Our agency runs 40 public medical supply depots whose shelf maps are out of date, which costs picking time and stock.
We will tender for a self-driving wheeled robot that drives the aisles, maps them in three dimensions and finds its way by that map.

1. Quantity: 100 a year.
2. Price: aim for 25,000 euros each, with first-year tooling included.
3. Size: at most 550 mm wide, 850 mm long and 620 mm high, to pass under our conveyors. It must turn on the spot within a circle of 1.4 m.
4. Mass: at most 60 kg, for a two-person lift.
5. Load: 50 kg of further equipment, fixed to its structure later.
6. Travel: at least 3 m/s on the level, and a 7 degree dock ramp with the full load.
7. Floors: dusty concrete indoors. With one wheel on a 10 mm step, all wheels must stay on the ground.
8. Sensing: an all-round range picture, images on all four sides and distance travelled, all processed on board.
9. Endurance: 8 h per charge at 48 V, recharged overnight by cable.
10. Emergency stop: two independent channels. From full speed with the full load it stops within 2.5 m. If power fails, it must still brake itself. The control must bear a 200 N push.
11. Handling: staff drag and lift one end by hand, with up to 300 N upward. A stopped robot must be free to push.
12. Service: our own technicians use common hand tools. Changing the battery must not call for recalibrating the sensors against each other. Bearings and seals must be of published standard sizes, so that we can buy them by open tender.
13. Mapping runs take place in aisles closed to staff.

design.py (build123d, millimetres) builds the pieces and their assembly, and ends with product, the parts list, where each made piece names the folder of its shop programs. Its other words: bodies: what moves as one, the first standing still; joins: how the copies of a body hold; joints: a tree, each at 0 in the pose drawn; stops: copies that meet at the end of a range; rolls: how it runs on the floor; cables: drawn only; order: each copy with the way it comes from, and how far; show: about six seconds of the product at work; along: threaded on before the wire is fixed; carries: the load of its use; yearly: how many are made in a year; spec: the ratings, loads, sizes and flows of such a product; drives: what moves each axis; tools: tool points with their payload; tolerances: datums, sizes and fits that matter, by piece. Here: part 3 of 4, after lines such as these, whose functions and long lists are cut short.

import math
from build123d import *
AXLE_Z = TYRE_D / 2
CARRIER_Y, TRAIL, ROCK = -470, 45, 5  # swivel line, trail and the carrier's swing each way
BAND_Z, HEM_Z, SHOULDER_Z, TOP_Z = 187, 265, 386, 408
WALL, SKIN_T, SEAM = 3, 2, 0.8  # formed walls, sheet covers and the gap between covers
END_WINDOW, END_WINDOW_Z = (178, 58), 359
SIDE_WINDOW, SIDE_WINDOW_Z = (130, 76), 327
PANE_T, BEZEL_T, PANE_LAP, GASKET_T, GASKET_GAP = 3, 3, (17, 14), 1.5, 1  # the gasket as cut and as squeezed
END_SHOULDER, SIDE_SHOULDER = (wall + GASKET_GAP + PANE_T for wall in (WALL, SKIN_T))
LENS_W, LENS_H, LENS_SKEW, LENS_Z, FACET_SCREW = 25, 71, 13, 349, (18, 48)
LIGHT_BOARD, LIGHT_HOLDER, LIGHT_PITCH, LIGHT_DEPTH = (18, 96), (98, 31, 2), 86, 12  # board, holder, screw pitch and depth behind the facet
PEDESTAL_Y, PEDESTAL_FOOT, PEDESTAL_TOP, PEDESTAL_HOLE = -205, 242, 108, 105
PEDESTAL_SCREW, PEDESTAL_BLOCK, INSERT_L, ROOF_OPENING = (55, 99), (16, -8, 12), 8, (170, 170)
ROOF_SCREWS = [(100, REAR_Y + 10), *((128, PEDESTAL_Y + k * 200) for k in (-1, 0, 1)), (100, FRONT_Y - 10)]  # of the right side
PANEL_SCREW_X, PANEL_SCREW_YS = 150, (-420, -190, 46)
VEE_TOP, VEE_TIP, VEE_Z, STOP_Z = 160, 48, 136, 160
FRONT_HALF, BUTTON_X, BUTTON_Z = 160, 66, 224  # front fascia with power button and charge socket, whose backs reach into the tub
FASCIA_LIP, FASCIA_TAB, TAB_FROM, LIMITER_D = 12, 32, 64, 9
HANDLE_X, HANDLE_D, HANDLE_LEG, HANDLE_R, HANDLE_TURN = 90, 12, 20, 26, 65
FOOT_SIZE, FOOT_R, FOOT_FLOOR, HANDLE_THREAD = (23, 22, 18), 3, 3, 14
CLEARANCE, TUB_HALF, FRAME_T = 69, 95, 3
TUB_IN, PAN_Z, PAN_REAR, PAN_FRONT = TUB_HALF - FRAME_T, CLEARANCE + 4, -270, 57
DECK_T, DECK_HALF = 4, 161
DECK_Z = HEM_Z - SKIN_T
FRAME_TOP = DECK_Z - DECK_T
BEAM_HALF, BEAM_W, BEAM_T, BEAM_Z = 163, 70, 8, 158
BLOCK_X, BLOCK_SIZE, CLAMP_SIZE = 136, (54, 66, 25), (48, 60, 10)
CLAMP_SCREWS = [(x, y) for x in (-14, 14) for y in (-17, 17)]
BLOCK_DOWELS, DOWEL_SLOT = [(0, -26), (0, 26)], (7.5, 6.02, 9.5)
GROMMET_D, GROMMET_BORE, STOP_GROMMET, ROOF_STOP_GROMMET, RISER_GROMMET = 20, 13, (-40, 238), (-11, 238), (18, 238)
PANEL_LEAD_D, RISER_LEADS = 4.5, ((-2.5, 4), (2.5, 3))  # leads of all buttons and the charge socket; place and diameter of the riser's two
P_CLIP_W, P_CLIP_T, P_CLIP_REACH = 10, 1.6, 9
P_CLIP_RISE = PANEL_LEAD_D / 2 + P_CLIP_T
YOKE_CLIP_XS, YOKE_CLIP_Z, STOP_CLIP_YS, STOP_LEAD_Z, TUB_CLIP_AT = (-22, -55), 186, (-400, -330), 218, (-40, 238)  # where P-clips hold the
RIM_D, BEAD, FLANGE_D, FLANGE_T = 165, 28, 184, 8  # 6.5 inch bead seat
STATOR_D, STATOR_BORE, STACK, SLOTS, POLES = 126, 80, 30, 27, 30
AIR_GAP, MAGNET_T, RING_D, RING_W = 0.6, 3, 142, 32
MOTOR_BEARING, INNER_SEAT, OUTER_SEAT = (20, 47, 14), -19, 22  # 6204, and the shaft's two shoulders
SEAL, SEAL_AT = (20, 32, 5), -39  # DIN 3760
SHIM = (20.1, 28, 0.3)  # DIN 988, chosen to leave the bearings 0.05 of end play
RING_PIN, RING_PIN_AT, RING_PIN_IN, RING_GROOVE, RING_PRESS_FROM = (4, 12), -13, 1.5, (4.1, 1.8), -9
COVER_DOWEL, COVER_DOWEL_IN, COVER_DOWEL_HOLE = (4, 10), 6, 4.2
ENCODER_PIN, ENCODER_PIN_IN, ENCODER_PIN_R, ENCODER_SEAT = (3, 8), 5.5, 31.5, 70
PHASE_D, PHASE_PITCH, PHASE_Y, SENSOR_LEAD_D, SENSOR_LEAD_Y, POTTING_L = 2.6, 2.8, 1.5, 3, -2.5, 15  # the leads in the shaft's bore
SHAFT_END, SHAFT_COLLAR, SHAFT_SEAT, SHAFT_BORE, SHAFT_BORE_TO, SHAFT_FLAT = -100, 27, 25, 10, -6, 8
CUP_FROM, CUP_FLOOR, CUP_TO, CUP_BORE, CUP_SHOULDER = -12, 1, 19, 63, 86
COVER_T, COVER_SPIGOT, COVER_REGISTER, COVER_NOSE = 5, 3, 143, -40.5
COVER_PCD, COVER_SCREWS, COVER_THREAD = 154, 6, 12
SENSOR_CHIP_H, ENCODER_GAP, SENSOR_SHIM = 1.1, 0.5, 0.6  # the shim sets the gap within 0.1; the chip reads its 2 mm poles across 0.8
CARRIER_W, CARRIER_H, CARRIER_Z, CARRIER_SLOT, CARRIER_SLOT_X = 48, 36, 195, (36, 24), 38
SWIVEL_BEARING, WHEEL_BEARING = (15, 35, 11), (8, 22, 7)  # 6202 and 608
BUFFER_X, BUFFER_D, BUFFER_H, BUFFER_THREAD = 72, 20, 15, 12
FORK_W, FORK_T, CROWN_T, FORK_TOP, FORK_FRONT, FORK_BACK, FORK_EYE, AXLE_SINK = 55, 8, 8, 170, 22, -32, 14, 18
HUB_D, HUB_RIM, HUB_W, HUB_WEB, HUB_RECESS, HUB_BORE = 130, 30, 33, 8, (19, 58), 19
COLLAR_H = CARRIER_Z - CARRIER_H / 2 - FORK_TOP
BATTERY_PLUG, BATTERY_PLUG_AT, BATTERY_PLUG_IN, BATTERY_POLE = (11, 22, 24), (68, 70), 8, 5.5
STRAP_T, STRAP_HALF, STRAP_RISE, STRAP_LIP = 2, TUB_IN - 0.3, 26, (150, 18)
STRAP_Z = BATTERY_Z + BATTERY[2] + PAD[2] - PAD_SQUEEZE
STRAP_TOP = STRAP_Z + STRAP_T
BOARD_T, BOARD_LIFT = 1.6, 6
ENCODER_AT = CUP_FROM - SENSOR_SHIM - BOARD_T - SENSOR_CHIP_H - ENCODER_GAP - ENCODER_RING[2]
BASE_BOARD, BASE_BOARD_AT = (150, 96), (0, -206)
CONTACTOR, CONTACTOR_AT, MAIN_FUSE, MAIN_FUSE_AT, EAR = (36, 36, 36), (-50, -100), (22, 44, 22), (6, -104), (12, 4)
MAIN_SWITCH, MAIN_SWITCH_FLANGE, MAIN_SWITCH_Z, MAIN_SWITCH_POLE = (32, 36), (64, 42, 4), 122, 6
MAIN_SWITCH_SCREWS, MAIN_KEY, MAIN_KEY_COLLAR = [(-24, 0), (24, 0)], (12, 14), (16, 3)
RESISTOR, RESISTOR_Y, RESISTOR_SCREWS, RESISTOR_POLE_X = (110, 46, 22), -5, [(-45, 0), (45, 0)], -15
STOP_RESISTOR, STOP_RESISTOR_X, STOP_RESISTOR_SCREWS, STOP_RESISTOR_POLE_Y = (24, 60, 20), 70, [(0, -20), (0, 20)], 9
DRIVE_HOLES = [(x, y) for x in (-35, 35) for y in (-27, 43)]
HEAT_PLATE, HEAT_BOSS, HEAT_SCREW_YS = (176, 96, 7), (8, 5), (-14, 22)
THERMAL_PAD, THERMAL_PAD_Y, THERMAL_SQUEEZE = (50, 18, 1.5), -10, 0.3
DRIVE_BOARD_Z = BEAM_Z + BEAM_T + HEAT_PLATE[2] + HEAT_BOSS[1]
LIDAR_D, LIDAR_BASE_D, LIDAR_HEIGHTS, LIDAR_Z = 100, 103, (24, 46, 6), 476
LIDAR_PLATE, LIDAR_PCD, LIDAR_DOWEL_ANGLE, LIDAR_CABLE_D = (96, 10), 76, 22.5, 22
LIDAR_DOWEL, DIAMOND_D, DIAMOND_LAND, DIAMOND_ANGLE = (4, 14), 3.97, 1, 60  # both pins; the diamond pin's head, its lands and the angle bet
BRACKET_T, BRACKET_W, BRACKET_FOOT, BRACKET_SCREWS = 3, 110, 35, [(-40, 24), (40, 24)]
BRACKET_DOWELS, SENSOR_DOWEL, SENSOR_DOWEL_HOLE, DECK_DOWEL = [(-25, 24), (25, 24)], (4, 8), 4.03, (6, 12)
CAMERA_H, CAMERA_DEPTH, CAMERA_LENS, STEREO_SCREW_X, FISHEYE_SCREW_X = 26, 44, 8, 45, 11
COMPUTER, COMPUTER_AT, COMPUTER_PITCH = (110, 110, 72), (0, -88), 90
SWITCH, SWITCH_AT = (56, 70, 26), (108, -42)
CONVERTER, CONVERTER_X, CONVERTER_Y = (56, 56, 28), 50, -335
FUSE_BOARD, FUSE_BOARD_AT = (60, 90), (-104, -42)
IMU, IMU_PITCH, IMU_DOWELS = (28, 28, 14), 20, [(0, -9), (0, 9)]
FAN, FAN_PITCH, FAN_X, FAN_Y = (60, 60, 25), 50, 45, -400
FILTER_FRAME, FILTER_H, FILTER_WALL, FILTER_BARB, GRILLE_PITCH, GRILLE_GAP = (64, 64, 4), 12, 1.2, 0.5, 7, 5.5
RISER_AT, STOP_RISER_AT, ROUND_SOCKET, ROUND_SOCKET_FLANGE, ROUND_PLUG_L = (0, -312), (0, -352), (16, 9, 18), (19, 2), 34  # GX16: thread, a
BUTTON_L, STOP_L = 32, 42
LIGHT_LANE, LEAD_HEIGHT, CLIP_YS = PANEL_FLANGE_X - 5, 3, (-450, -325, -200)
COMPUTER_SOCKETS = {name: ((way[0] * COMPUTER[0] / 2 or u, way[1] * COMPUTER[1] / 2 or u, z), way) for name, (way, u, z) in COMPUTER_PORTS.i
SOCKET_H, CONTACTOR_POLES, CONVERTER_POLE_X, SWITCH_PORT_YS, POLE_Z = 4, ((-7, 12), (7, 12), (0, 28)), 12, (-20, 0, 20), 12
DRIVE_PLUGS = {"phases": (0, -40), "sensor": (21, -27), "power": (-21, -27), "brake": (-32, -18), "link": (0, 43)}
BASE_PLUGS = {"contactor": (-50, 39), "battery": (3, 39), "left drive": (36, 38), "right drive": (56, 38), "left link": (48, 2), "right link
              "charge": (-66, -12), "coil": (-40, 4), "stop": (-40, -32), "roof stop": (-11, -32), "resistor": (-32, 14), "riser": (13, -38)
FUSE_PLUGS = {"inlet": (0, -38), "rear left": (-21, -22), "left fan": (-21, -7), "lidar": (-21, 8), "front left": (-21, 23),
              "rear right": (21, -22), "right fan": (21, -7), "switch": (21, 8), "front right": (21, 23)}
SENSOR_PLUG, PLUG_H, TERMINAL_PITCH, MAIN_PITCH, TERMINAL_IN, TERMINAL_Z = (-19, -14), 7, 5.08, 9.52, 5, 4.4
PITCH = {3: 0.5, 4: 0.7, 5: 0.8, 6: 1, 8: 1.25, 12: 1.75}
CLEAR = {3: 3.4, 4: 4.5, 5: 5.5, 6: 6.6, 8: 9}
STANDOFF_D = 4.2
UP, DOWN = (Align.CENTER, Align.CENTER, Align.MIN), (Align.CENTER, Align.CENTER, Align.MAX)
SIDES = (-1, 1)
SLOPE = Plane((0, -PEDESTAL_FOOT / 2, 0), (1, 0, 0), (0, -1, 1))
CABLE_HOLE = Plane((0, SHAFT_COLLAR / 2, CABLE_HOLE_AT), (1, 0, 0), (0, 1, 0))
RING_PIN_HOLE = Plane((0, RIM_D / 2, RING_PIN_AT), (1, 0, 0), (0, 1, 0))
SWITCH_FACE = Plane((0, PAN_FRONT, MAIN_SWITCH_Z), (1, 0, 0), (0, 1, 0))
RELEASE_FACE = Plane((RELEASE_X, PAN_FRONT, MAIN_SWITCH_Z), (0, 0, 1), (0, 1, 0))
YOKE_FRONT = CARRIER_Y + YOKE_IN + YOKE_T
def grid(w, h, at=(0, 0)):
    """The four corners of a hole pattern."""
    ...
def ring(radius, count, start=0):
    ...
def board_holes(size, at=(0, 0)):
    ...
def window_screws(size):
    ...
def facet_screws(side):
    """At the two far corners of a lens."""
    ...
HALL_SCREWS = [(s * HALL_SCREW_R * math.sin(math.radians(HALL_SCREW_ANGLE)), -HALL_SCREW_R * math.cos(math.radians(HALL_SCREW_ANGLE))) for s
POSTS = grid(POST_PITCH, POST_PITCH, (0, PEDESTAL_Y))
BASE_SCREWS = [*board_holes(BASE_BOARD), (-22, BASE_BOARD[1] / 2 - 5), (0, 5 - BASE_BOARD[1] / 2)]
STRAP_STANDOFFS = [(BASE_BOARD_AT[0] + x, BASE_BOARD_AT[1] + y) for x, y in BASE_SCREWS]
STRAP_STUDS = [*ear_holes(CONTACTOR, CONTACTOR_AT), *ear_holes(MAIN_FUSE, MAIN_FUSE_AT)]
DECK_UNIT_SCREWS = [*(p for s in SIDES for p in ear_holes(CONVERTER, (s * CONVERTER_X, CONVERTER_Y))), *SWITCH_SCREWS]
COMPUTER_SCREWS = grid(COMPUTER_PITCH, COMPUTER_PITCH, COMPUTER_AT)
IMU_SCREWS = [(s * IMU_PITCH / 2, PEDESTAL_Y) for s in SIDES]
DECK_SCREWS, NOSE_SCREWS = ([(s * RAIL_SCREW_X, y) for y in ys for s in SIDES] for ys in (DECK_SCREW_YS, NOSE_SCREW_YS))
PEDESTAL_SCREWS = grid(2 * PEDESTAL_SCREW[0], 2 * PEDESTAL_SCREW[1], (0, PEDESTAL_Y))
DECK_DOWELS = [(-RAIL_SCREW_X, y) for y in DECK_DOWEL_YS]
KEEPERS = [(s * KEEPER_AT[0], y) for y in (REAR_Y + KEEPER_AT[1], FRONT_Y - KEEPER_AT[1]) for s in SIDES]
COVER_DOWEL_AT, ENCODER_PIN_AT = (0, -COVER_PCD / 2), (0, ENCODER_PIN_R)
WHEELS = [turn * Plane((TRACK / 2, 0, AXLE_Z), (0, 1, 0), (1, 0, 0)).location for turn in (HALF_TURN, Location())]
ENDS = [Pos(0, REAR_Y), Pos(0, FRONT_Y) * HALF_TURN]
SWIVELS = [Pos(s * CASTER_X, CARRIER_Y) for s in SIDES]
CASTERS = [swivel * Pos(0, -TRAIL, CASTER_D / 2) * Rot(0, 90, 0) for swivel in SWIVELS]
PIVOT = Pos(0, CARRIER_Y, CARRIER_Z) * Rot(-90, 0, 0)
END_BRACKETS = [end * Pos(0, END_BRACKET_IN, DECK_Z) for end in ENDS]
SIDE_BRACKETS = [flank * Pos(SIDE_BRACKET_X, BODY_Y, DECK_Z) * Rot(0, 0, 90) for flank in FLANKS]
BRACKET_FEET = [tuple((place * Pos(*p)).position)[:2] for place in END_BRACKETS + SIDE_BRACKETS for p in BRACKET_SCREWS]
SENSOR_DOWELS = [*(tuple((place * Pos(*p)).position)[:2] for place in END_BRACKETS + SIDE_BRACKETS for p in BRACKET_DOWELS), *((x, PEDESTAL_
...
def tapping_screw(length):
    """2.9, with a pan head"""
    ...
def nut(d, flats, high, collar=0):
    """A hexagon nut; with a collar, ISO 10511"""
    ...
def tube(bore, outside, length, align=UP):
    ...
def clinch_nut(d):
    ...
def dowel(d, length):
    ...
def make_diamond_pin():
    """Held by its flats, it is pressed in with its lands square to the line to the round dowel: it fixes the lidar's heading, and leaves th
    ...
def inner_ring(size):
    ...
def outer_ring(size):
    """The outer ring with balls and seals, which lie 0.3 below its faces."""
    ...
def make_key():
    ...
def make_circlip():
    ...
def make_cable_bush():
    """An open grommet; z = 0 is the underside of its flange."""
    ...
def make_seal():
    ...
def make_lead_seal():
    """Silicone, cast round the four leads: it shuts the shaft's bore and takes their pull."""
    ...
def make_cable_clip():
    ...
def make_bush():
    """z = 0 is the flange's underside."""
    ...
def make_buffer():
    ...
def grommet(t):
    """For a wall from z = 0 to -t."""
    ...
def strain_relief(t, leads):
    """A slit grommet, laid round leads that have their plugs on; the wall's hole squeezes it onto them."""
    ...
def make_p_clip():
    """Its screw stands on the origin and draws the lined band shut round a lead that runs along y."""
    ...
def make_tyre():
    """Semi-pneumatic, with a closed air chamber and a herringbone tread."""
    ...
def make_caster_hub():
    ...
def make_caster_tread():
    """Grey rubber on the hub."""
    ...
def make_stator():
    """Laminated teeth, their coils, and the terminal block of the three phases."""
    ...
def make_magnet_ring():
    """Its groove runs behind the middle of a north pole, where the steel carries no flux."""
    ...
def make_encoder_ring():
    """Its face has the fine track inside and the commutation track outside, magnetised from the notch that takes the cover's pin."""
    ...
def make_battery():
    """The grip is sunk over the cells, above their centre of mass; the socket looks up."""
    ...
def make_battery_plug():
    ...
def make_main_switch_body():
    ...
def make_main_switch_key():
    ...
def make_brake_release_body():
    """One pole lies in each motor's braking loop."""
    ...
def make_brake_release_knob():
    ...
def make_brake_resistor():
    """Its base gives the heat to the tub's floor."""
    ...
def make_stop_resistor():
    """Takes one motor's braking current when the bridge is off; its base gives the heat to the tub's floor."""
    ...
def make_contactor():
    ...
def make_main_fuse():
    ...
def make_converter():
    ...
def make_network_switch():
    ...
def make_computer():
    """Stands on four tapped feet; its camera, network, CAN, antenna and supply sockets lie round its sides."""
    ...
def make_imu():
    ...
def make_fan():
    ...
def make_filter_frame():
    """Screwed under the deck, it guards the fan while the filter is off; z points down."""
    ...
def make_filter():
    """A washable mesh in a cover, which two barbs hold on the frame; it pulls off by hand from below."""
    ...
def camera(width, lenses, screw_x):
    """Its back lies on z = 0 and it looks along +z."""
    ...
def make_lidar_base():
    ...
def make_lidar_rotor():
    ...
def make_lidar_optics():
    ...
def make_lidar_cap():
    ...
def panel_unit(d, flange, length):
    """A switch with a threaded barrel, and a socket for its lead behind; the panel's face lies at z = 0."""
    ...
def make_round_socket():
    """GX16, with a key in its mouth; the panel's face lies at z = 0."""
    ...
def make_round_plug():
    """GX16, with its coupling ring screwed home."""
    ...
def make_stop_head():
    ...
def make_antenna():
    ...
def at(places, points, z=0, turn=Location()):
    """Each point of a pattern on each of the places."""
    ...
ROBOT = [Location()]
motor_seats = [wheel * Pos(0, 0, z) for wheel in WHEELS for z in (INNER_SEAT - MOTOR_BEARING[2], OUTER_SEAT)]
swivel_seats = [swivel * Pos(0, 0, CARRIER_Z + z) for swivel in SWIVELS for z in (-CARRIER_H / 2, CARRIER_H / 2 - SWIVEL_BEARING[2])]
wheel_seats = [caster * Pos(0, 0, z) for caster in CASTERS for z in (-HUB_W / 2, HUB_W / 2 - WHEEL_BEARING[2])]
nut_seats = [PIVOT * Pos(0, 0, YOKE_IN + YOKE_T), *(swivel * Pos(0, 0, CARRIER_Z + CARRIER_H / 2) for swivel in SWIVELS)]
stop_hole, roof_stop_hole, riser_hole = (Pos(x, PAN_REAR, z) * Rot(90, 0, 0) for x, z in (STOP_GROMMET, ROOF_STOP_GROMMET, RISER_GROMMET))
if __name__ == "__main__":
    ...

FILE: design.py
    board_screws = [*at(DRIVE_BOARDS, DRIVE_HOLES, BOARD_T), *at([BASE_BOARD_PLACE], BASE_SCREWS, BOARD_T),
                    *at([FUSE_BOARD_PLACE], board_holes(FUSE_BOARD), BOARD_T), *at(SENSOR_BOARDS, HALL_SCREWS, BOARD_T)]
    camera_screws = [place for stereo, fisheye in zip(STEREOS, FISHEYES) for camera_place, x in ((stereo, STEREO_SCREW_X), (fisheye, FISHEYE_SCREW_X))
                     for place in at([camera_place], [(-x, 0), (x, 0)], -BRACKET_T, FLIP)]
    panel_nuts = [place for s in SIDES for points, z, turn in (([(PANEL_SCREW_X, y) for y in PANEL_SCREW_YS], HEM_Z + SKIN_T, Location()), (ROOF_SCREWS, TOP_Z - SKIN_T, FLIP))
                  for place in at(ROBOT, [(s * x, y) for x, y in points], z, turn)]
    handle_holes = [(s * HANDLE_X, 0) for s in SIDES]

    def fit(part, places):
        return [place * part for place in places]

    assembly = Compound(children=[
        Location() * make_pan(),  # Pan-1
        Location() * make_left_side_plate(),  # Left side plate-1
        Location() * make_right_side_plate(),  # Right side plate-1
        Pos(0, CARRIER_Y, CARRIER_Z) * make_yoke(),  # Yoke-1
        Pos(0, 0, BEAM_Z) * make_axle_beam(),  # Axle beam-1

        *fit(grommet(FRAME_T), [Pos(s * TUB_HALF, 0, AXLE_Z) * Rot(0, s * 90, 0) for s in SIDES]),  # Grommet
        *fit(strain_relief(FRAME_T, [(0, PANEL_LEAD_D)]), [stop_hole, roof_stop_hole]),  # Stop lead grommet
        riser_hole * strain_relief(FRAME_T, RISER_LEADS),  # Riser grommet-1
        *fit(make_p_clip(), P_CLIPS),  # P-clip
        *fit(button_screw(4, 6), at(P_CLIPS, [(0, 0)], P_CLIP_T)),  # P-clip screw
        *fit(dowel(6, 16), at(BLOCKS, BLOCK_DOWELS, BEAM_Z + BEAM_T - AXLE_Z - 16)),  # Block dowel
        *fit(make_axle_block(), BLOCKS),  # Axle block
        *fit(make_clamp_plate(), at(BLOCKS, [(0, 0)], -SHAFT_FLAT)),  # Clamp plate
        *fit(cap_screw(8, 45), at(BLOCKS, CLAMP_SCREWS, -SHAFT_FLAT - CLAMP_SIZE[2], FLIP)),  # Clamp screw
        *fit(make_motor_shaft(), WHEELS),  # Motor shaft
        *fit(make_key(), WHEELS),  # Key
        *fit(make_stator_carrier(), WHEELS),  # Stator carrier
        *fit(make_circlip(), at(WHEELS, [(0, 0)], CUP_TO)),  # Circlip
        *fit(make_cable_bush(), [wheel * CABLE_HOLE.location for wheel in WHEELS]),  # Cable bush
        *fit(make_lead_seal(), at(WHEELS, [(0, 0)], SHAFT_END + 0.5)),  # Lead seal
        *fit(tube(*SHIM), at(WHEELS, [(0, 0)], INNER_SEAT)),  # Bearing shim
        *fit(make_stator(), WHEELS),  # Stator
        *fit(make_sensor_shim(), at(SENSOR_BOARDS, [(0, 0)], -SENSOR_SHIM)),  # Sensor shim
        *fit(make_sensor_board(), SENSOR_BOARDS),  # Sensor board
        *fit(inner_ring(MOTOR_BEARING), motor_seats),  # Motor bearing inner
        *fit(outer_ring(MOTOR_BEARING), motor_seats),  # Motor bearing outer
        *fit(make_rotor_shell(), WHEELS),  # Rotor shell
        *fit(make_magnet_ring(), WHEELS),  # Magnet ring
        *fit(dowel(*RING_PIN), [wheel * RING_PIN_HOLE.offset((RING_D - RIM_D) / 2 - RING_PIN_IN).location for wheel in WHEELS]),  # Ring pin
        *fit(dowel(*COVER_DOWEL), at(WHEELS, [COVER_DOWEL_AT], COVER_DOWEL_IN - BEAD, FLIP)),  # Cover dowel
        *fit(make_tyre(), WHEELS),  # Tyre
        *fit(make_motor_cover(), WHEELS),  # Motor cover
        *fit(make_seal(), at(WHEELS, [(0, 0)], SEAL_AT)),  # Shaft seal
        *fit(dowel(*ENCODER_PIN), at(WHEELS, [ENCODER_PIN_AT], ENCODER_AT - ENCODER_PIN_IN)),  # Encoder pin
        *fit(make_encoder_ring(), at(WHEELS, [(0, 0)], ENCODER_AT)),  # Encoder ring
        *fit(button_screw(5, 16), at(WHEELS, ring(COVER_PCD / 2, COVER_SCREWS), -BEAD - COVER_T, FLIP)),  # Cover screw
        Pos(0, CARRIER_Y, CARRIER_Z) * make_caster_carrier(),  # Caster carrier-1
        *fit(make_bush(), [PIVOT * turn * Pos(0, 0, CARRIER_W / 2) for turn in (FLIP, Location())]),  # Pivot bush
        *fit(make_buffer(), [Pos(s * BUFFER_X, CARRIER_Y, CARRIER_Z + CARRIER_H / 2) for s in SIDES]),  # Buffer
        PIVOT * make_pivot_pin(),  # Pivot pin-1
        *fit(tube(13, 24, 2.5), nut_seats),  # Washer
        *fit(nut(12, 18, 10.8, 3.6), at(nut_seats, [(0, 0)], 2.5)),  # Locknut
        *fit(inner_ring(SWIVEL_BEARING), swivel_seats),  # Swivel bearing inner
        *fit(outer_ring(SWIVEL_BEARING), swivel_seats),  # Swivel bearing outer
        *fit(make_stem(), at(SWIVELS, [(0, 0)], FORK_TOP - CROWN_T)),  # Stem
        *fit(make_stem_collar(), at(SWIVELS, [(0, 0)], FORK_TOP)),  # Stem collar
        *fit(make_stem_spacer(), at(SWIVELS, [(0, 0)], FORK_TOP + COLLAR_H + SWIVEL_BEARING[2])),  # Stem spacer
        *fit(make_fork_crown(), at(SWIVELS, [(0, 0)], FORK_TOP)),  # Fork crown
        *fit(make_fork_leg(), [caster * Pos(0, 0, FORK_W / 2 - FORK_T) * Rot(0, 0, 90) for caster in CASTERS]),  # Fork leg
        *fit(make_tapped_fork_leg(), [caster * Pos(0, 0, -FORK_W / 2) * Rot(0, 0, 90) for caster in CASTERS]),  # Tapped fork leg
        *fit(make_caster_hub(), CASTERS),  # Caster hub
        *fit(make_caster_tread(), CASTERS),  # Caster tread
        *fit(inner_ring(WHEEL_BEARING), wheel_seats),  # Wheel bearing inner
        *fit(outer_ring(WHEEL_BEARING), wheel_seats),  # Wheel bearing outer
        *fit(tube(WHEEL_BEARING[0] + 0.2, 12, HUB_W - 2 * WHEEL_BEARING[2]), at(CASTERS, [(0, 0)], WHEEL_BEARING[2] - HUB_W / 2)),  # Hub spacer
        *fit(make_axle_spacer(), [caster * turn * Pos(0, 0, HUB_W / 2) for caster in CASTERS for turn in (FLIP, Location())]),  # Axle spacer
        *fit(sunk_screw(8, FORK_W), at(CASTERS, [(0, 0)], FORK_W / 2 - 0.04)),  # Axle screw
        RESISTOR_PLACE * make_brake_resistor(),  # Brake resistor-1
        *fit(make_stop_resistor(), STOP_RESISTORS),  # Stop resistor
        *fit(button_screw(4, 10), at([RESISTOR_PLACE], RESISTOR_SCREWS, -FRAME_T, FLIP) + at(STOP_RESISTORS, STOP_RESISTOR_SCREWS, -FRAME_T, FLIP)),  # Resistor screw
        SWITCH_FACE.location * make_main_switch_body(),  # Main switch body-1
        SWITCH_FACE.location * make_main_switch_key(),  # Main switch key-1
        *fit(button_screw(4, 8), at([SWITCH_FACE.location], MAIN_SWITCH_SCREWS, MAIN_SWITCH_FLANGE[2])),  # Main switch screw
        RELEASE_FACE.location * make_brake_release_body(),  # Brake release body-1
        RELEASE_FACE.location * make_brake_release_knob(),  # Brake release knob-1
        *fit(button_screw(4, 8), at([RELEASE_FACE.location], MAIN_SWITCH_SCREWS, MAIN_SWITCH_FLANGE[2])),  # Brake release screw
        HEAT * make_heat_plate(),  # Heat plate-1
        *fit(button_screw(6, 16), at(ROBOT, [(0, y) for y in HEAT_SCREW_YS], BEAM_Z + BEAM_T + HEAT_PLATE[2])),  # Heat plate screw
        *fit(make_thermal_pad(), at(DRIVE_BOARDS, [(0, THERMAL_PAD_Y)], THERMAL_SQUEEZE - THERMAL_PAD[2])),  # Thermal pad
        *fit(make_drive_board(), DRIVE_BOARDS),  # Drive board
        *fit(cap_screw(3, 6), board_screws[:18]),  # Board screw
        *fit(button_screw(3, 8), board_screws[18:]),  # Sensor board screw
        BATTERY_PLACE * make_battery(),  # Battery-1
        BATTERY_SOCKET * make_battery_plug(),  # Battery plug-1
        *fit(make_battery_pad(), PADS),  # Battery pad
        Location() * make_battery_strap(),  # Battery strap-1
        *fit(clinch_nut(5), at(STRAP_SIDES, [(0, 0)], -STRAP_T, FLIP)),  # Strap nut
        *fit(button_screw(5, 10), at(STRAP_SIDES, [(0, 0)], TUB_HALF - STRAP_HALF)),  # Strap screw
        *fit(tube(3, STANDOFF_D, STRAP_T + BOARD_LIFT), at(ROBOT, STRAP_STANDOFFS, STRAP_Z)),  # Strap standoff
        BASE_BOARD_PLACE * make_base_board(),  # Base board-1
        Pos(*CONTACTOR_AT, STRAP_TOP) * make_contactor(),  # Contactor-1
        Pos(*MAIN_FUSE_AT, STRAP_TOP) * make_main_fuse(),  # Main fuse-1
        *fit(dowel(4, 12), at(ROBOT, STRAP_STUDS, STRAP_Z)),  # Strap stud
        *fit(nut(4, 7, 3.7, 1.3), at(ROBOT, STRAP_STUDS, STRAP_TOP + EAR[1])),  # Stud nut
        Pos(0, 0, FRAME_TOP) * make_deck(),  # Deck-1
        RISER * make_round_socket(),  # Riser socket-1
        RISER * make_round_plug(),  # Riser plug-1
        STOP_RISER * make_round_socket(),  # Roof stop socket-1
        STOP_RISER * make_round_plug(),  # Roof stop plug-1
        *fit(dowel(*DECK_DOWEL), at(ROBOT, DECK_DOWELS, DECK_Z, FLIP)),  # Deck dowel
        *fit(dowel(*SENSOR_DOWEL), at(ROBOT, SENSOR_DOWELS, FRAME_TOP)),  # Sensor dowel
        *fit(shoulder_screw(SIDE_SHOULDER), at(ROBOT, KEEPERS, DECK_Z + SIDE_SHOULDER)),  # Cap keeper
        *fit(clinch_nut(6), at(ROBOT, DECK_SCREWS, DECK_Z)),  # Deck nut
        *fit(button_screw(6, 12), at(ROBOT, DECK_SCREWS, FRAME_TOP - FRAME_T, FLIP)),  # Deck screw
        *fit(make_cable_clip(), at(ROBOT, [(s * LIGHT_LANE, y) for s in SIDES for y in CLIP_YS], DECK_Z)),  # Cable clip
        *fit(make_lidar_post(), at(ROBOT, POSTS, DECK_Z)),  # Lidar post
        *fit(cap_screw(5, 16), at(ROBOT, POSTS, FRAME_TOP, FLIP) + at(ROBOT, POSTS, LIDAR_Z - 5.5)),  # Post screw
        LIDAR * make_lidar_plate(),  # Lidar plate-1
        LIDAR_PINS[0] * dowel(*LIDAR_DOWEL),  # Lidar dowel-1
        LIDAR_PINS[1] * make_diamond_pin(),  # Diamond pin-1
        LIDAR * make_lidar_base(),  # Lidar base-1
        LIDAR * make_lidar_rotor(),  # Lidar rotor-1
        LIDAR * make_lidar_optics(),  # Lidar optics-1
        LIDAR * Pos(0, 0, LIDAR_HEIGHTS[0]) * tube(LIDAR_D - 5, LIDAR_D, LIDAR_HEIGHTS[1]),  # Lidar window-1
        LIDAR * Pos(0, 0, sum(LIDAR_HEIGHTS[:2])) * make_lidar_cap(),  # Lidar cap-1
        *fit(cap_screw(4, 16), at([LIDAR], ring(LIDAR_PCD / 2, 4), -LIDAR_PLATE[1], FLIP)),  # Lidar screw
        Pos(0, PEDESTAL_Y, DECK_Z) * make_imu(),  # Inertial unit-1
        *fit(cap_screw(3, 10), at(ROBOT, IMU_SCREWS, FRAME_TOP, FLIP)),  # Inertial unit screw
        Pos(*COMPUTER_AT, DECK_Z) * make_computer(),  # Computer-1
        *fit(button_screw(4, 12), at(ROBOT, COMPUTER_SCREWS, FRAME_TOP, FLIP)),  # Computer screw
        Pos(-CONVERTER_X, CONVERTER_Y, DECK_Z) * make_converter(),  # Sensor converter-1
        Pos(CONVERTER_X, CONVERTER_Y, DECK_Z) * make_converter(),  # Computer converter-1
        Pos(*SWITCH_AT, DECK_Z) * make_network_switch(),  # Network switch-1
        *fit(button_screw(4, 8), at(ROBOT, DECK_UNIT_SCREWS, DECK_Z + EAR[1])),  # Deck unit screw
        *fit(tube(3, STANDOFF_D, DECK_T + BOARD_LIFT), at(ROBOT, board_holes(FUSE_BOARD, FUSE_BOARD_AT), FRAME_TOP)),  # Deck standoff
        FUSE_BOARD_PLACE * make_fuse_board(),  # Fuse board-1
        *fit(make_filter_frame(), FILTERS),  # Filter frame
        *fit(make_filter(), FILTERS),  # Filter
        *fit(make_fan(), [Pos(s * FAN_X, FAN_Y, DECK_Z) for s in SIDES]),  # Fan
        *fit(button_screw(4, 16), at(FILTERS, grid(FAN_PITCH, FAN_PITCH), FILTER_FRAME[2])),  # Fan screw
        *fit(make_end_bracket(), END_BRACKETS),  # End bracket
        *fit(make_side_bracket(), SIDE_BRACKETS),  # Side bracket
        *fit(button_screw(4, 8), at(ROBOT, BRACKET_FEET, DECK_Z + BRACKET_T)),  # Bracket screw
        *fit(camera(180, (-75, 75), STEREO_SCREW_X), STEREOS[:2]),  # End stereo camera
        *fit(camera(124, (-47.5, 47.5), STEREO_SCREW_X), STEREOS[2:]),  # Side stereo camera
        *fit(camera(32, (0,), FISHEYE_SCREW_X), FISHEYES),  # Fisheye camera
        *fit(cap_screw(3, 8), camera_screws),  # Camera screw
        Location() * make_left_skirt(),  # Left skirt-1
        Location() * make_right_skirt(),  # Right skirt-1
        ENDS[0] * make_rear_fascia(),  # Rear fascia-1
        ENDS[1] * make_front_fascia(),  # Front fascia-1
        *fit(panel_unit(22, (30, 7), STOP_L), [STOP, ROOF_STOP]),  # Stop button body
        *fit(make_stop_head(), [STOP, ROOF_STOP]),  # Stop button head
        BUTTON * panel_unit(22, (25, 2.5), BUTTON_L),  # Power button-1
        *fit(nut(22, 26, 4), at([STOP, BUTTON, ROOF_STOP], [(0, 0)], -SKIN_T, FLIP)),  # Button nut
        CHARGE * make_round_socket(),  # Charge socket-1
        *fit(nut(ROUND_SOCKET[0], 19, 3), [place * Pos(0, 0, -t) * FLIP for place, t in ((CHARGE, SKIN_T), (RISER, DECK_T), (STOP_RISER, DECK_T))]),  # Socket nut
        Location() * make_left_panel(),  # Left panel-1
        Location() * make_right_panel(),  # Right panel-1
        *fit(clinch_nut(4), panel_nuts),  # Panel nut
        *fit(button_screw(4, 12), at(ROBOT, [(s * PANEL_SCREW_X, y) for s in SIDES for y in PANEL_SCREW_YS], FRAME_TOP, FLIP)),  # Panel screw
        *fit(make_end_cap(), ENDS),  # End cap
        *fit(make_end_gasket(), at(END_WINDOWS, [(0, 0)], -WALL)),  # End gasket
        *fit(make_end_window(), at(END_WINDOWS, [(0, 0)], -WALL - GASKET_GAP)),  # End window
        *fit(make_end_bezel(), at(END_WINDOWS, [(0, 0)], -END_SHOULDER)),  # End bezel
        *fit(shoulder_screw(END_SHOULDER), at(END_WINDOWS, window_screws(END_WINDOW))),  # Window screw
        *fit(make_side_gasket(), at(SIDE_WINDOWS, [(0, 0)], -SKIN_T)),  # Side gasket
        *fit(make_side_window(), at(SIDE_WINDOWS, [(0, 0)], -SKIN_T - GASKET_GAP)),  # Side window
        *fit(make_side_bezel(), at(SIDE_WINDOWS, [(0, 0)], -SIDE_SHOULDER)),  # Side bezel
        *fit(shoulder_screw(SIDE_SHOULDER), at(SIDE_WINDOWS, window_screws(SIDE_WINDOW))),  # Side window screw
        *fit(make_lens(), [corner * Pos(0, 0, -PANE_T / 2) * turn for corner, turn in zip(CORNERS, [Rot(0, 180, 0), Location()] * 2)]),  # Lens
        *fit(make_light_holder(), at(CORNERS[1::2], [(0, 0)], -WALL)),  # Light holder
        *fit(make_mirrored_light_holder(), at(CORNERS[::2], [(0, 0)], -WALL)),  # Mirrored light holder
        *fit(tapping_screw(9.5), [place for corner, s in zip(CORNERS, SIDES * 2) for place in at([corner], facet_screws(s))]),  # Facet screw
        *fit(make_light_board(), LIGHT_BOARDS),  # Light board
        *fit(tapping_screw(9.5), at(LIGHT_BOARDS, [(0, s * LIGHT_PITCH / 2) for s in SIDES], 0, FLIP)),  # Light screw
        *fit(make_nose_bracket(), ENDS),  # Nose bracket
        *fit(clinch_nut(6), at(ROBOT, NOSE_SCREWS, HEM_Z + FRAME_T)),  # Nose nut
        *fit(button_screw(6, 16), at(ROBOT, NOSE_SCREWS, FRAME_TOP - FRAME_T, FLIP)),  # Nose screw
        *fit(tube(CLEAR[6], LIMITER_D + 0.08, WALL, DOWN), at(CHINS, handle_holes)),  # Limiter
        *fit(make_handle_foot(), at(CHINS[:1], handle_holes)),  # Handle foot
        CHINS[0] * Pos(0, 0, FOOT_FLOOR) * make_handle_bar(),  # Handle bar-1
        *fit(cap_screw(6, 20), at(CHINS[:1], handle_holes, -WALL - FRAME_T, FLIP)),  # Handle screw
        *fit(tube(6.4, 12, 1.6), at(CHINS[1:], handle_holes)),  # Chin washer
        *fit(button_screw(6, 16), at(CHINS[1:], handle_holes, 1.6)),  # Chin screw
        *fit(nut(6, 10, 5.2, 1.8), at(CHINS[1:], handle_holes, -WALL - FRAME_T, FLIP)),  # Chin nut
        Pos(0, 0, TOP_Z) * make_roof(),  # Roof-1
        ROOF * make_pedestal(),  # Pedestal-1
        *fit(make_pedestal_block(), PEDESTAL_BLOCKS),  # Pedestal block
        *fit(tube(4, 5, INSERT_L, DOWN), at(PEDESTAL_BLOCKS, [(0, 0)], 0, FLIP)),  # Pedestal insert
        *fit(button_screw(4, 8), at(ROBOT, PEDESTAL_SCREWS, TOP_Z, FLIP)),  # Pedestal screw
        ROOF * SLOPE.location * make_port_blank(),  # Port blank-1
        *fit(make_antenna(), ANTENNAS),  # Antenna
        *fit(button_screw(4, 8), at(ROBOT, [(s * x, y) for s in SIDES for x, y in ROOF_SCREWS], TOP_Z + SKIN_T)),  # Roof screw
    ])


def lead(d, colour, *corners):
    """A cable along straight runs, bent at 3.3 diameters in each corner."""
    spots = [Vector(corner) for corner in corners]
    ways = [(b - a).normalized() for a, b in zip(spots, spots[1:])]
    through = [(spots[0], ways[0])]
    for spot, before, after in zip(spots[1:], ways, ways[1:]):
        back = 3.3 * d * math.tan(math.radians(before.get_angle(after)) / 2)
        through += [(spot - before * back, before), (spot + after * back, after)]
    through.append((spots[-1], ways[-1]))
    return {"d": d, "finish": f"{colour} rubber", "through": [["frame", [round(v, 2) for v in spot], [round(v, 3) for v in along]] for spot, along in through]}


def pair(d, *corners):
    """Plus and minus side by side, at the pitch of an XT30 plug."""
    return [lead(d, colour, *((x + s * 2.5, y, z) for x, y, z in corners)) for s, colour in zip(SIDES, ("red", "black"))]


def point(place, *local):
    return tuple((place * Pos(*local)).position)

def plug(board, spot, z, rise=PLUG_H):
    """The last two corners of a cable that comes down from height z into a plug on a board."""
    x, y, top = point(board, *spot, BOARD_T + rise)
    return [(x, y, z), (x, y, top)]


def base_plug(name, z):
    return plug(BASE_BOARD_PLACE, BASE_PLUGS[name], z)


def fuse_plug(name, z):
    return plug(FUSE_BOARD_PLACE, FUSE_PLUGS[name], z)


def port(name, run):
    """The last two corners of a cable that runs straight into a socket of the computer."""
    spot, out = (Vector(v) for v in COMPUTER_SOCKETS[name])
    return [tuple(Vector(*COMPUTER_AT, DECK_Z) + spot + out * (SOCKET_H + length)) for length in (run, 0)]


def main_terminal(name, s):
    x, y = BASE_PLUGS[name]
    return point(BASE_BOARD_PLACE, x + s * MAIN_PITCH / 2, y + TERMINAL_IN, BOARD_T + TERMINAL_Z)


def switch_port(k, z):
    x, y = SWITCH_AT[0], SWITCH_AT[1] + SWITCH_PORT_YS[k]
    return [(x, y, z), (x, y, DECK_Z + SWITCH[2] + SOCKET_H)]


def converter_pole(s, side):
    return (s * CONVERTER_X + side * CONVERTER_POLE_X, CONVERTER_Y + CONVERTER[1] / 2 + SOCKET_H, DECK_Z + POLE_Z)


# Rails
#   48 V battery, 40 A: pack with protection board -> keyed plug -> main switch in the tub's front wall -> main fuse 40 A -> base board, on 4 mm2 leads. With the key out, all behind it is dead.
#   48 V charge, 5 A: socket -> 7.5 A fuse -> a diode, which keeps the socket's pins dead. The charger's plug ties the third pin to minus; through an optocoupler
#     that bears 58 V either way, this holds contactor and enable rail off whatever the controller asks.
#   48 V drive, 2 x 9 A rated and 2 x 20 A peak: base board -> contactor -> a 20 A fuse and an XT30 pair to each drive board.
#   48 V logic, 2 A fuse: base board -> link cable -> each drive board's 12, 5 and 3.3 V for low-side gates, wheel sensors and controller, so odometry runs on through a stop.
#   48 V precharge, 0.5 A: logic rail -> a switch of its own, which conducts only while the enable rail is up -> resettable fuse and 100 ohm -> drive rail.
#   12 V and 3.3 V, 0.4 A in all: made on the base board for contactor coil, enable rail, brake chopper and controller.
#   12 V enable, 0.1 A: both stop buttons -> base board's switch -> link cable -> each drive board's high-side gates and brake relay.
#   48 V deck, 2 A: base board, 5 A fuse -> riser lead -> plug under the deck, behind the tub -> both converters.
#   12 V sensors, 5 A: sensor converter -> fuse board -> lidar, network switch, two fans and four lights.
#   19 V computer, 5 A: computer converter -> computer, which feeds cameras (coaxial) and inertial unit (USB).
# Each hub motor has the six-transistor bridge of its drive board and three phase leads through its hollow shaft, and brakes through that bridge.
# Braking returns 860 W at most. If the pack refuses it, the base board's chopper holds the drive rail to 57 V through the brake resistor, which then takes 980 W.
# Hall latches, encoder with its field signal, and thermistor reach the drive board by a nine-core cable beside the phases. CAN links drive boards, base board and computer, each on a crystal.
# Both stop buttons lie in series in two channels: one contact of each in the plus of contactor coil and enable rail, the other in their return. Either alone drops both, and so takes the torque away and brakes;
# a short between the channels does the same. The base board reads both channels, the enable rail and the drive rail, and won't start again while they disagree.
# Without the enable rail, whether stopped, switched off or with a flat pack, each motor brakes through three diodes, a relay's closed contact, the brake release and its 1.5 ohm stop resistor.
# From 3.3 m/s that is 14.8 A on a 16 A contact, and 264 N where the casters would lift at 421 N; the robot is down to a crawl in 2.3 m. Contact and loop are read back at each start.
# After a stop with the power on, the low-side transistors, which can't drive, keep up 15 A as the speed falls, stop it in 1.2 m, and then short the phases: 400 N for each m/s.
# As on such drive bases, there is no friction brake: so held, the robot creeps at 0.04 m/s on a 5% ramp, and switched off at 0.35 m/s. It is parked on the level.
# The brake release beside the main switch opens both loops, so that the robot is pushed with about 10 N. While it is turned, the drive boards leave the phases open and refuse to drive.
# The lidar drives its own spin motor and sends its data through the network switch. Fans and lights run from the fuse board.
LANE_Y, PHASE_RISE, SENSOR_RISE, FLOOR_RUN = -54, -9.5, -5.5, DECK_Z + LEAD_HEIGHT  # the gap between battery and heat plate, the ways up inside a motor, and the height of leads on the deck
cables = []

for s, hand, wheel, drive, sensors, resistor in zip(SIDES, ("left", "right"), WHEELS, DRIVE_BOARDS, SENSOR_BOARDS, STOP_RESISTORS):
    for k, colour in zip((-1, 0, 1), ("yellow", "green", "blue")):
        x, y, z = point(drive, DRIVE_PLUGS["phases"][0] - s * k * TERMINAL_PITCH, DRIVE_PLUGS["phases"][1] - TERMINAL_IN, BOARD_T + TERMINAL_Z)
        across, low = PHASE_PITCH * k, AXLE_Z + PHASE_Y
        cables.append(lead(PHASE_D, colour, point(wheel, s * across, STATOR_BORE / 2 - 5, PHASE_RISE), point(wheel, s * across, PHASE_Y, PHASE_RISE), (x, across, low), (x, LANE_Y, low), (x, LANE_Y, z), (x, y, z)))
    (x, y, high), socket = plug(drive, DRIVE_PLUGS["sensor"], DRIVE_BOARD_Z + 27)
    low = AXLE_Z + SENSOR_LEAD_Y
    cables.append(lead(SENSOR_LEAD_D, "black", point(sensors, SENSOR_PLUG[0], SENSOR_PLUG[1] + 3, -2), *(point(wheel, u, v, SENSOR_RISE) for u, v in ((20.5, 24), (0, 24), (0, SENSOR_LEAD_Y))),
                       (x, 0, low), (x, LANE_Y - 2, low), (x, LANE_Y - 2, high), (x, y, high), socket))
    high = FRAME_TOP - 14.5 - 4.5 * s
    cables += pair(3.2, *base_plug(f"{hand} drive", high)[::-1], *plug(drive, DRIVE_PLUGS["power"], high))
    cables.append(lead(3.5, "grey", *base_plug(f"{hand} link", FRAME_TOP - 4)[::-1], *plug(drive, DRIVE_PLUGS["link"], FRAME_TOP - 4)))

    # Braking loop: drive board -> brake release -> stop resistor -> drive board
    pole_in, pole_out = (point(RELEASE_FACE.location, k * MAIN_SWITCH_POLE, s * MAIN_SWITCH_POLE, -MAIN_SWITCH[1] - SOCKET_H) for k in (1, -1))
    top, end = point(resistor, 0, STOP_RESISTOR_POLE_Y, STOP_RESISTOR[2] + SOCKET_H), point(resistor, 0, -STOP_RESISTOR[1] / 2 - SOCKET_H, POLE_Z)
    minus, plus = (plug(drive, (DRIVE_PLUGS["brake"][0] + k * 2.5, DRIVE_PLUGS["brake"][1]), DRIVE_BOARD_Z + 30) for k in SIDES)
    (x, _, high), low = plus[0], pole_in[2]
    cables.append(lead(3.2, "red", *plus[::-1], (x, LANE_Y, high), (x, LANE_Y, low), (x, -28, low), (pole_in[0], -5, low), pole_in))
    cables.append(lead(3.2, "red", pole_out, (pole_out[0], top[1], pole_out[2]), *([(*top[:2], pole_out[2])] if s > 0 else []), top))
    x = minus[0][0]
    cables.append(lead(3.2, "black", end, (end[0], LANE_Y, end[2]), (x, LANE_Y, end[2] + 24), (x, LANE_Y, high), *minus))

    (x, y, z), inlet = point(RISER, s * 2, 1.5, -ROUND_SOCKET[2] - SOCKET_H), converter_pole(s, -s)
    cables.append(lead(3.2, "black", (x, y, z), (x, y, z + 17), (inlet[0], inlet[1] + 28, z + 17), (inlet[0], inlet[1] + 28, inlet[2]), inlet))

    for kind, cameras, run in (("stereo", STEREOS, 21), ("fisheye", FISHEYES, 27)):
        x, y, z = point(cameras[2 + (s > 0)], 0, 0, -8)
        corner, socket = port(f"{hand} {kind}", run)
        cables.append(lead(2.8, "black", (x, y, z), (corner[0], y, z), corner, socket))
    patch, (corner, socket) = ANTENNAS[s > 0], port(f"{hand} antenna", 15)
    loop = [(s * 45, -150, TOP_Z - 12), (s * 45, -280, TOP_Z - 12), (s * 60, -280, SHOULDER_Z), (s * 60, corner[1], SHOULDER_Z), (*corner[:2], SHOULDER_Z)]  # slack to lift the roof
    cables.append(lead(1.4, "grey", point(patch, 0, 0, -1.5), point(patch, 0, 0, -12), *loop, corner, socket))

# Battery, main switch, main fuse, contactor and brake resistor
plus, minus = (point(BATTERY_SOCKET, 0, s * BATTERY_POLE, 0) for s in (1, -1))
switch_in, switch_out = (point(SWITCH_FACE.location, s * MAIN_SWITCH_POLE, 0, -MAIN_SWITCH[1] - SOCKET_H) for s in (1, -1))
fuse_in, fuse_out = ((MAIN_FUSE_AT[0], MAIN_FUSE_AT[1] + s * (MAIN_FUSE[1] / 2 + SOCKET_H), STRAP_TOP + POLE_Z) for s in (1, -1))
*contacts, coil = ((CONTACTOR_AT[0] + x, CONTACTOR_AT[1] - CONTACTOR[1] / 2 - SOCKET_H, STRAP_TOP + z) for x, z in CONTACTOR_POLES)
high, (x, y, z) = plus[2] + BATTERY_PLUG[2] + 16, main_terminal("battery", 1)
cables.append(lead(4, "red", plus, (*plus[:2], high), (58, LANE_Y, high), (58, LANE_Y, MAIN_SWITCH_Z), (switch_in[0], -8, MAIN_SWITCH_Z), switch_in))
cables.append(lead(4, "black", minus, (*minus[:2], high), (x + 8, y + 30, z + 5), (x, y + 12, z), (x, y, z)))
cables.append(lead(4, "red", switch_out, (switch_out[0], LANE_Y, MAIN_SWITCH_Z), (fuse_in[0], LANE_Y, fuse_in[2]), fuse_in))
high, (x, y, z) = FRAME_TOP - 21, point(RESISTOR_PLACE, RESISTOR_POLE_X, -RESISTOR[1] / 2 - SOCKET_H, POLE_Z)
cables += pair(3.2, *base_plug("resistor", high)[::-1], (x, -140, high), (x, LANE_Y, high), (x, LANE_Y, z), (x, y, z))
for start, end in ((fuse_out, main_terminal("battery", -1)), *((contact, main_terminal("contactor", s)) for s, contact in zip(SIDES, contacts))):
    cables.append(lead(4, "red", start, (start[0], start[1] - 7, start[2]), (end[0], end[1] + 7, end[2]), end))
cables.append(lead(3, "black", coil, (coil[0], coil[1] - 10, coil[2]), (coil[0], coil[1] - 30, FRAME_TOP - 12), *base_plug("coil", FRAME_TOP - 12)))

# The stop button's lead has too little slack to reach a caster: it is plugged in from below, and clipped to yoke and side plate
x, y, wall, (u, z) = YOKE_CLIP_XS[0], YOKE_FRONT + P_CLIP_RISE, P_CLIP_RISE - TUB_IN, STOP_GROMMET
cables.append(lead(PANEL_LEAD_D, "yellow", point(STOP, 0, 0, -STOP_L - SOCKET_H), (0, CARRIER_Y, STOP_Z), (x, y, STOP_Z), (x, y, STOP_LEAD_Z), (wall, y, STOP_LEAD_Z),
                   (wall, PAN_REAR - 30, STOP_LEAD_Z), (u, PAN_REAR - 30, z), *base_plug("stop", z)))

# The roof button's lead has a loop under the deck, so that its plug is mated from below, and one above the deck, to lift the roof
(x, z), (u, v, end) = ROOF_STOP_GROMMET, point(STOP_RISER, 0, 0, ROUND_PLUG_L)
cables.append(lead(PANEL_LEAD_D, "yellow", *base_plug("roof stop", z)[::-1], (x, PAN_REAR - 20, z), (x, PAN_REAR - 20, end - 55), (u, v, end - 55), (u, v, end)))
(x, y, z), (u, v, end) = point(ROOF_STOP, 0, 0, -STOP_L - SOCKET_H), point(STOP_RISER, 0, 0, -ROUND_SOCKET[2] - SOCKET_H)
cables.append(lead(PANEL_LEAD_D, "yellow", (x, y, z), (x, y, z - 24), (x, -310, z - 24), (-70, -310, z - 24), (-70, v, end + 19), (u, v, end + 19), (u, v, end)))

# The leads of power button and charge socket stay inside the tub. Ahead of its clip each has a bight, which lets its plug out through the wall before the fascia is hung
for s, name, unit_place, length in ((1, "button", BUTTON, BUTTON_L), (-1, "charge", CHARGE, ROUND_SOCKET[2])):
    wall, lane, (y, z) = s * (TUB_IN - P_CLIP_RISE), s * (TUB_IN - 12), TUB_CLIP_AT
    bight = [(s * BUTTON_X, y + 57, BUTTON_Z), (s * 30, y + 57, BUTTON_Z), (s * 30, y + 25, BUTTON_Z), (wall, y + 25, z)]
    cables.append(lead(PANEL_LEAD_D, "black", point(unit_place, 0, 0, -length - SOCKET_H), *bight, (wall, y - 12, z), (lane, y - 35, z), (lane, BASE_BOARD_AT[1] + 20, z), *base_plug(name, z)))

# Riser: both leads leave the tub at its rear wall and hang in a loop, so that a hand from below mates their plug once the deck is on
for (aside, d), name, colour in zip(RISER_LEADS, ("riser", "riser can"), ("black", "grey")):
    (x, z), (u, v, end) = (RISER_GROMMET[0] + aside, RISER_GROMMET[1]), point(RISER, aside, 0, ROUND_PLUG_L)
    cables.append(lead(d, colour, *base_plug(name, z)[::-1], (x, PAN_REAR + 8, z), (x, PAN_REAR - 17, z), (x, PAN_REAR - 17, end - 40), (u, v, end - 40), (u, v, end)))

# Computer
(x, y, z), socket = point(RISER, 0, -2, -ROUND_SOCKET[2] - SOCKET_H), port("can", 0)[1]
cables.append(lead(3, "grey", (x, y, z), (x, y, socket[2]), socket))
x, y, z = converter_pole(1, 1)
cables.append(lead(4, "black", (x, y, z), (x, y + 30, z), (port("supply", 21)[0][0], y + 130, z + 8), *port("supply", 21)))
y, z = PEDESTAL_Y + IMU[1] / 2 + SOCKET_H, DECK_Z + 7
cables.append(lead(3, "black", (0, y, z), (0, y + 8, z), *port("inertial", 8)))
for k, (end, straight, run) in enumerate((("rear", 40, 150), ("front", 16, 24))):
    for kind, cameras in (("stereo", STEREOS), ("fisheye", FISHEYES)):
        cables.append(lead(2.8, "black", point(cameras[k], 0, 0, -8), point(cameras[k], 0, 0, -8 - straight), *port(f"{end} {kind}", run)))
corner, socket = port("network", 10)
cables.append(lead(4.5, "blue", socket, corner, *switch_port(0, corner[2])))

# Lidar, switch, fans and lights
high = SHOULDER_Z - 21
for s, d, colour, end in ((1, 4.5, "blue", switch_port(1, high)), (-1, 3, "black", fuse_plug("lidar", high))):
    cables.append(lead(d, colour, point(LIDAR, s * 3.5, 0, -14), (s * 3.5, PEDESTAL_Y, high), (s * 66, PEDESTAL_Y, high), *end))
x, y, z = converter_pole(-1, -1)
cables.append(lead(4, "black", (x, y, z), (x, -150, z), (FUSE_BOARD_AT[0], -110, z + 21), *fuse_plug("inlet", z + 21)))
cables.append(lead(3, "black", *switch_port(2, DECK_Z + 43)[::-1], (60, -14, DECK_Z + 33), (-66, -14, DECK_Z + 33), *fuse_plug("switch", DECK_Z + 33)))
FAN_LANE, fan_z = 97, DECK_Z + 7
for s, name, way_there in ((-1, "left fan", [(-FAN_LANE, -130, fan_z), (-114, -85, fan_z + 32)]), (1, "right fan", [(FAN_LANE, -163, fan_z), (-62, -163, fan_z), (-62, -95, fan_z), (-68, -70, fan_z + 32)])):
    cables.append(lead(3.2, "black", (s * (FAN_X + FAN[0] / 2), FAN_Y, fan_z), (s * FAN_LANE, FAN_Y, fan_z), *way_there, *fuse_plug(name, fan_z + 32)))
high = DECK_Z + 29
# Each light's lead has a loop, so that it is plugged in with its end cap held off
REAR_LOOP, FRONT_LOOP = [(112, -425, 340), (112, -425, 305), (LIGHT_LANE, -478, 305), (LIGHT_LANE, -478, FLOOR_RUN)], [(135, -20, LENS_Z), (135, -20, 320), (135, 12, 320)]
LIGHT_WAYS = {"rear left": [*((-x, y, z) for x, y, z in REAR_LOOP), (-LIGHT_LANE, -125, FLOOR_RUN), (-125, -90, high)],
              "rear right": [*REAR_LOOP, (LIGHT_LANE, -158, FLOOR_RUN), (-69, -158, FLOOR_RUN), (-69, -110, FLOOR_RUN), (-83, -85, high)],
              "front right": [*FRONT_LOOP, (125, 11, FLOOR_RUN), (-55, 11, FLOOR_RUN), (-83, 0, high)], "front left": [*((-x, y, z) for x, y, z in FRONT_LOOP), (-125, 12, high)]}
for board, (name, way_there) in zip(LIGHT_BOARDS, LIGHT_WAYS.items()):
    cables.append(lead(3.2, "white", point(board, 0, 0, -6), point(board, 0, 0, -21), *way_there, *fuse_plug(name, high)))


def made(material, finish):
    return {"material": material, "finish": finish}


def unit(name, finish, grams, material="aluminium 6061-T6", **more):
    return {"bought": name, "finish": finish, "material": material, "grams": grams, **more}


def female(d, points, start, end, pitch=None):
    return [{"male": False, "d": d, "pitch": pitch or PITCH[d], "from": [x, y, start], "to": [x, y, end]} for x, y in points]


def male(d, start, end, pitch):
    return [{"male": True, "d": d, "pitch": pitch, "from": [0, 0, start], "to": [0, 0, end]}]


def copies(piece, *numbers):
    return [f"{piece}-{n}" for n in numbers]


def batch(piece, size, k=0):
    """The k-th run of so many copies."""
    return copies(piece, *range(k * size + 1, (k + 1) * size + 1))


def way(place, direction=(0, 0, 1)):
    return [round(v, 6) for v in (place * Pos(*direction)).position - place.position]


def put(names, direction=None, travel=40):
    names = [names] if isinstance(names, str) else names
    return {"put": names, "from": list(direction), "travel": travel} if direction else {"put": names}


def group(name, *steps):
    return {"group": name, "steps": list(steps)}


S355, AL, AL_SHEET, FREE_CUTTING = "structural steel S355", "aluminium 6061-T6", "aluminium 5052-H32", "free-cutting steel 11SMnPb30"
BLACK, WHITE, GREY, ANODISED, ZINC, BARE = "#1e1e20 paint", "#eeeeec paint", "#6a6b6d paint", "#1a1a1c anodised", "zinc steel", "aluminium"
MADE = {
    "Pan": made(S355, BLACK), "Left side plate": made(S355, BLACK), "Right side plate": made(S355, BLACK), "Yoke": made(S355, BLACK), "Axle beam": made(S355, BLACK),
    "Axle block": made(AL, ANODISED), "Clamp plate": made(S355, "blackened steel"),
    "Motor shaft": made("alloy steel 42CrMo4", "blackened steel"), "Stator carrier": made(AL, BARE), "Rotor shell": made("aluminium A356", BLACK), "Motor cover": made(AL, ANODISED),
    "Caster carrier": made(AL, ANODISED), "Pivot pin": made("alloy steel 42CrMo4", "blackened steel"), "Stem": made("alloy steel 42CrMo4", "blackened steel"),
    "Stem collar": made(FREE_CUTTING, ZINC), "Stem spacer": made(FREE_CUTTING, ZINC), "Axle spacer": made(FREE_CUTTING, ZINC),
    "Fork crown": made(S355, GREY), "Fork leg": made(S355, GREY), "Tapped fork leg": made(S355, GREY),
    "Heat plate": made(AL, BARE), "Thermal pad": made("silicone", "#7f9cc0 rubber"), "Battery pad": made("rubber EPDM", "black rubber"), "Battery strap": made("steel DC01", ZINC),
    "Deck": made(AL, BARE), "Lidar post": made(AL, BARE), "Lidar plate": made(AL, BARE),
    "End bracket": made(AL_SHEET, ANODISED), "Side bracket": made(AL_SHEET, ANODISED),
    "Left skirt": made(AL_SHEET, BLACK), "Right skirt": made(AL_SHEET, BLACK), "Rear fascia": made(S355, BLACK), "Front fascia": made(AL_SHEET, BLACK),
    "Left panel": made(AL_SHEET, WHITE), "Right panel": made(AL_SHEET, WHITE), "Roof": made(AL_SHEET, WHITE),
    "End cap": made("ABS", WHITE), "Pedestal": made("ABS", WHITE), "Port blank": made("ABS", "black plastic"), "Light holder": made("ABS", "white plastic"),
    "Mirrored light holder": made("ABS", "white plastic"), "Pedestal block": made("ABS", "white plastic"), "Nose bracket": made(S355, ZINC),
    "End gasket": made("foam", "black rubber"), "Side gasket": made("foam", "black rubber"),
    "End window": made("acrylic", "#0c0c0e plastic"), "Side window": made("acrylic", "#0c0c0e plastic"), "End bezel": made("steel DC01", "blackened steel"), "Side bezel": made("steel DC01", "blackened steel"),
    "Lens": made("acrylic", "#ffffff plastic"), "Handle bar": made("mild steel S235", "black paint"), "Handle foot": made(AL, ANODISED),
    **{name: made("FR4", "green") for name in ("Drive board", "Base board", "Fuse board", "Sensor board", "Light board")},
    "Sensor shim": made("stainless steel 304", "stainless steel"),
}
# Screws of frame, motors and casters get medium threadlocker, and the magnet rings and the bearings' outer rings in metal seats retaining compound.
# Screws in or beside plastics go in dry, since threadlocker cracks acrylic and ABS.
STANDARD = {
    "Block dowel": "ISO2338 6x16", "Lidar dowel": "ISO2338 4x14", "Ring pin": "ISO2338 4x12", "Cover dowel": "ISO2338 4x10", "Encoder pin": "ISO2338 3x8", "Deck dowel": "ISO2338 6x12", "Sensor dowel": "ISO2338 4x8",
    "Washer": "ISO7089 M12", "Locknut": "ISO10511 M12", "Chin nut": "ISO10511 M6", "Chin washer": "ISO7089 M6",
    "Motor bearing inner": "BEARING 6204", "Motor bearing outer": "BEARING 6204", "Swivel bearing inner": "BEARING 6202", "Swivel bearing outer": "BEARING 6202",
    "Wheel bearing inner": "BEARING 608", "Wheel bearing outer": "BEARING 608",
    "Strap nut": "CLINCH M5", "Panel nut": "CLINCH M4", "Strap standoff": "STANDOFF M3x8", "Deck standoff": "STANDOFF M3x10", "Strap stud": "STUD M4x12", "Stud nut": "ISO10511 M4",
    "Deck nut": "CLINCH M6", "Nose nut": "CLINCH M6", "Pedestal insert": "INSERT M4x8", "Pedestal screw": "ISO7380 M4x8",
    "Clamp screw": "ISO4762 M8x45", "Board screw": "ISO4762 M3x6", "Post screw": "ISO4762 M5x16", "Lidar screw": "ISO4762 M4x16", "Inertial unit screw": "ISO4762 M3x10",
    "Camera screw": "ISO4762 M3x8", "Handle screw": "ISO4762 M6x20", "Cover screw": "ISO7380 M5x16", "Axle screw": "ISO10642 M8x55", "Heat plate screw": "ISO7380 M6x16",
    "Sensor board screw": "ISO7380 M3x8", "Strap screw": "ISO7380 M5x10", "Deck screw": "ISO7380 M6x12", "Computer screw": "ISO7380 M4x12",
    "Deck unit screw": "ISO7380 M4x8", "Fan screw": "ISO7380 M4x16", "Bracket screw": "ISO7380 M4x8", "Panel screw": "ISO7380 M4x12", "Resistor screw": "ISO7380 M4x10", "Main switch screw": "ISO7380 M4x8",
    "Brake release screw": "ISO7380 M4x8", "P-clip screw": "ISO7380 M4x6",
    "Nose screw": "ISO7380 M6x16", "Chin screw": "ISO7380 M6x16", "Roof screw": "ISO7380 M4x8", "Light screw": "TAPPING 2.9x9.5", "Facet screw": "TAPPING 2.9x9.5",
}
MOTOR = "frameless brushless outrunner motor 142 x 32, 27 slots, 30 poles, 48 V 400 W, 11 N m, 1.25 N m/A, 0.4 ohm"
LIDAR_NAME = "lidar with brushless spin motor, 32 channels, 103 x 76, 12 V 10 W"
STOP_NAME = "emergency stop switch 22 mm, latching, mushroom 30, 2 NC, 60 V 2 A"
MAIN_SWITCH_NAME = "battery isolator switch with removable key, quarter turn, 60 V 100 A"
RELEASE_NAME = "rotary cam switch with knob, 2 poles, quarter turn, 60 V 20 A"
CASTER_NAME = "caster wheel 160 x 34, grey rubber on polyamide, for two 608 bearings"
FILTER_NAME = "fan filter 60 with frame and clip-on mesh cover"
PANEL_THREAD, COUPLING_THREAD = male(ROUND_SOCKET[0], 0, -14, 1), male(ROUND_SOCKET[0], ROUND_SOCKET_FLANGE[1], ROUND_SOCKET[1], 1)
STEREO_THREADS, FISHEYE_THREADS = (female(3, [(-x, 0), (x, 0)], 0, 8) for x in (STEREO_SCREW_X, FISHEYE_SCREW_X))
UNITS = {
    "Stator": unit(MOTOR, "copper", 1750, "electrical steel M400-50A"), "Magnet ring": unit(MOTOR, "steel", 760, "mild steel S235"),
    "Tyre": unit("tyre 11 inch, 280 x 78, semi-pneumatic, for a 6.5 inch split rim", "#161617 rubber", 1900, "rubber NR"),
    "Shaft seal": unit("shaft seal DIN 3760 20x32x5", "black rubber", 4, "rubber NBR"), "Key": unit("key DIN 6885 A 8x7x18", "steel", 7, "steel C45"),
    "Circlip": unit("retaining ring DIN 471 25x1.2", "blackened steel", 2, "spring steel", flexible=True), "Cable bush": unit("open rubber grommet 12x14", "black rubber", 1, "rubber EPDM"),
    "Bearing shim": unit("shim DIN 988 20x28x0.3", "steel", 1, "steel DC01"), "Lead seal": unit("silicone potting compound", "black rubber", 1, "silicone"),
    "Limiter": unit("knurled compression limiter for M6, 9x3", "brass", 1, "brass C360"), "Cable clip": unit("self-adhesive cable clip for 3.2 mm", "black plastic", 0.5, "PA6"),
    "Encoder ring": unit("magnetic encoder ring 56x64x8, tracks of 36 and 15 pole pairs, indexed to a notch", "dark grey plastic", 55, "stainless steel 430"),
    "Pivot bush": unit("flanged sintered bush ISO 2795 16x22x16", "bronze", 24, "sintered bronze"),
    "Buffer": unit("rubber buffer 20x15 with stud M6x10", "black rubber", 10, "rubber NR", threads=male(6, 0, 2 - BUFFER_THREAD, 1)),
    "Grommet": unit("rubber grommet 13x20 for 3 mm", "black rubber", 2, "rubber EPDM"), "P-clip": unit("rubber-lined P-clip for 4.5 mm cable and M4", ZINC, 2, "steel DC01"),
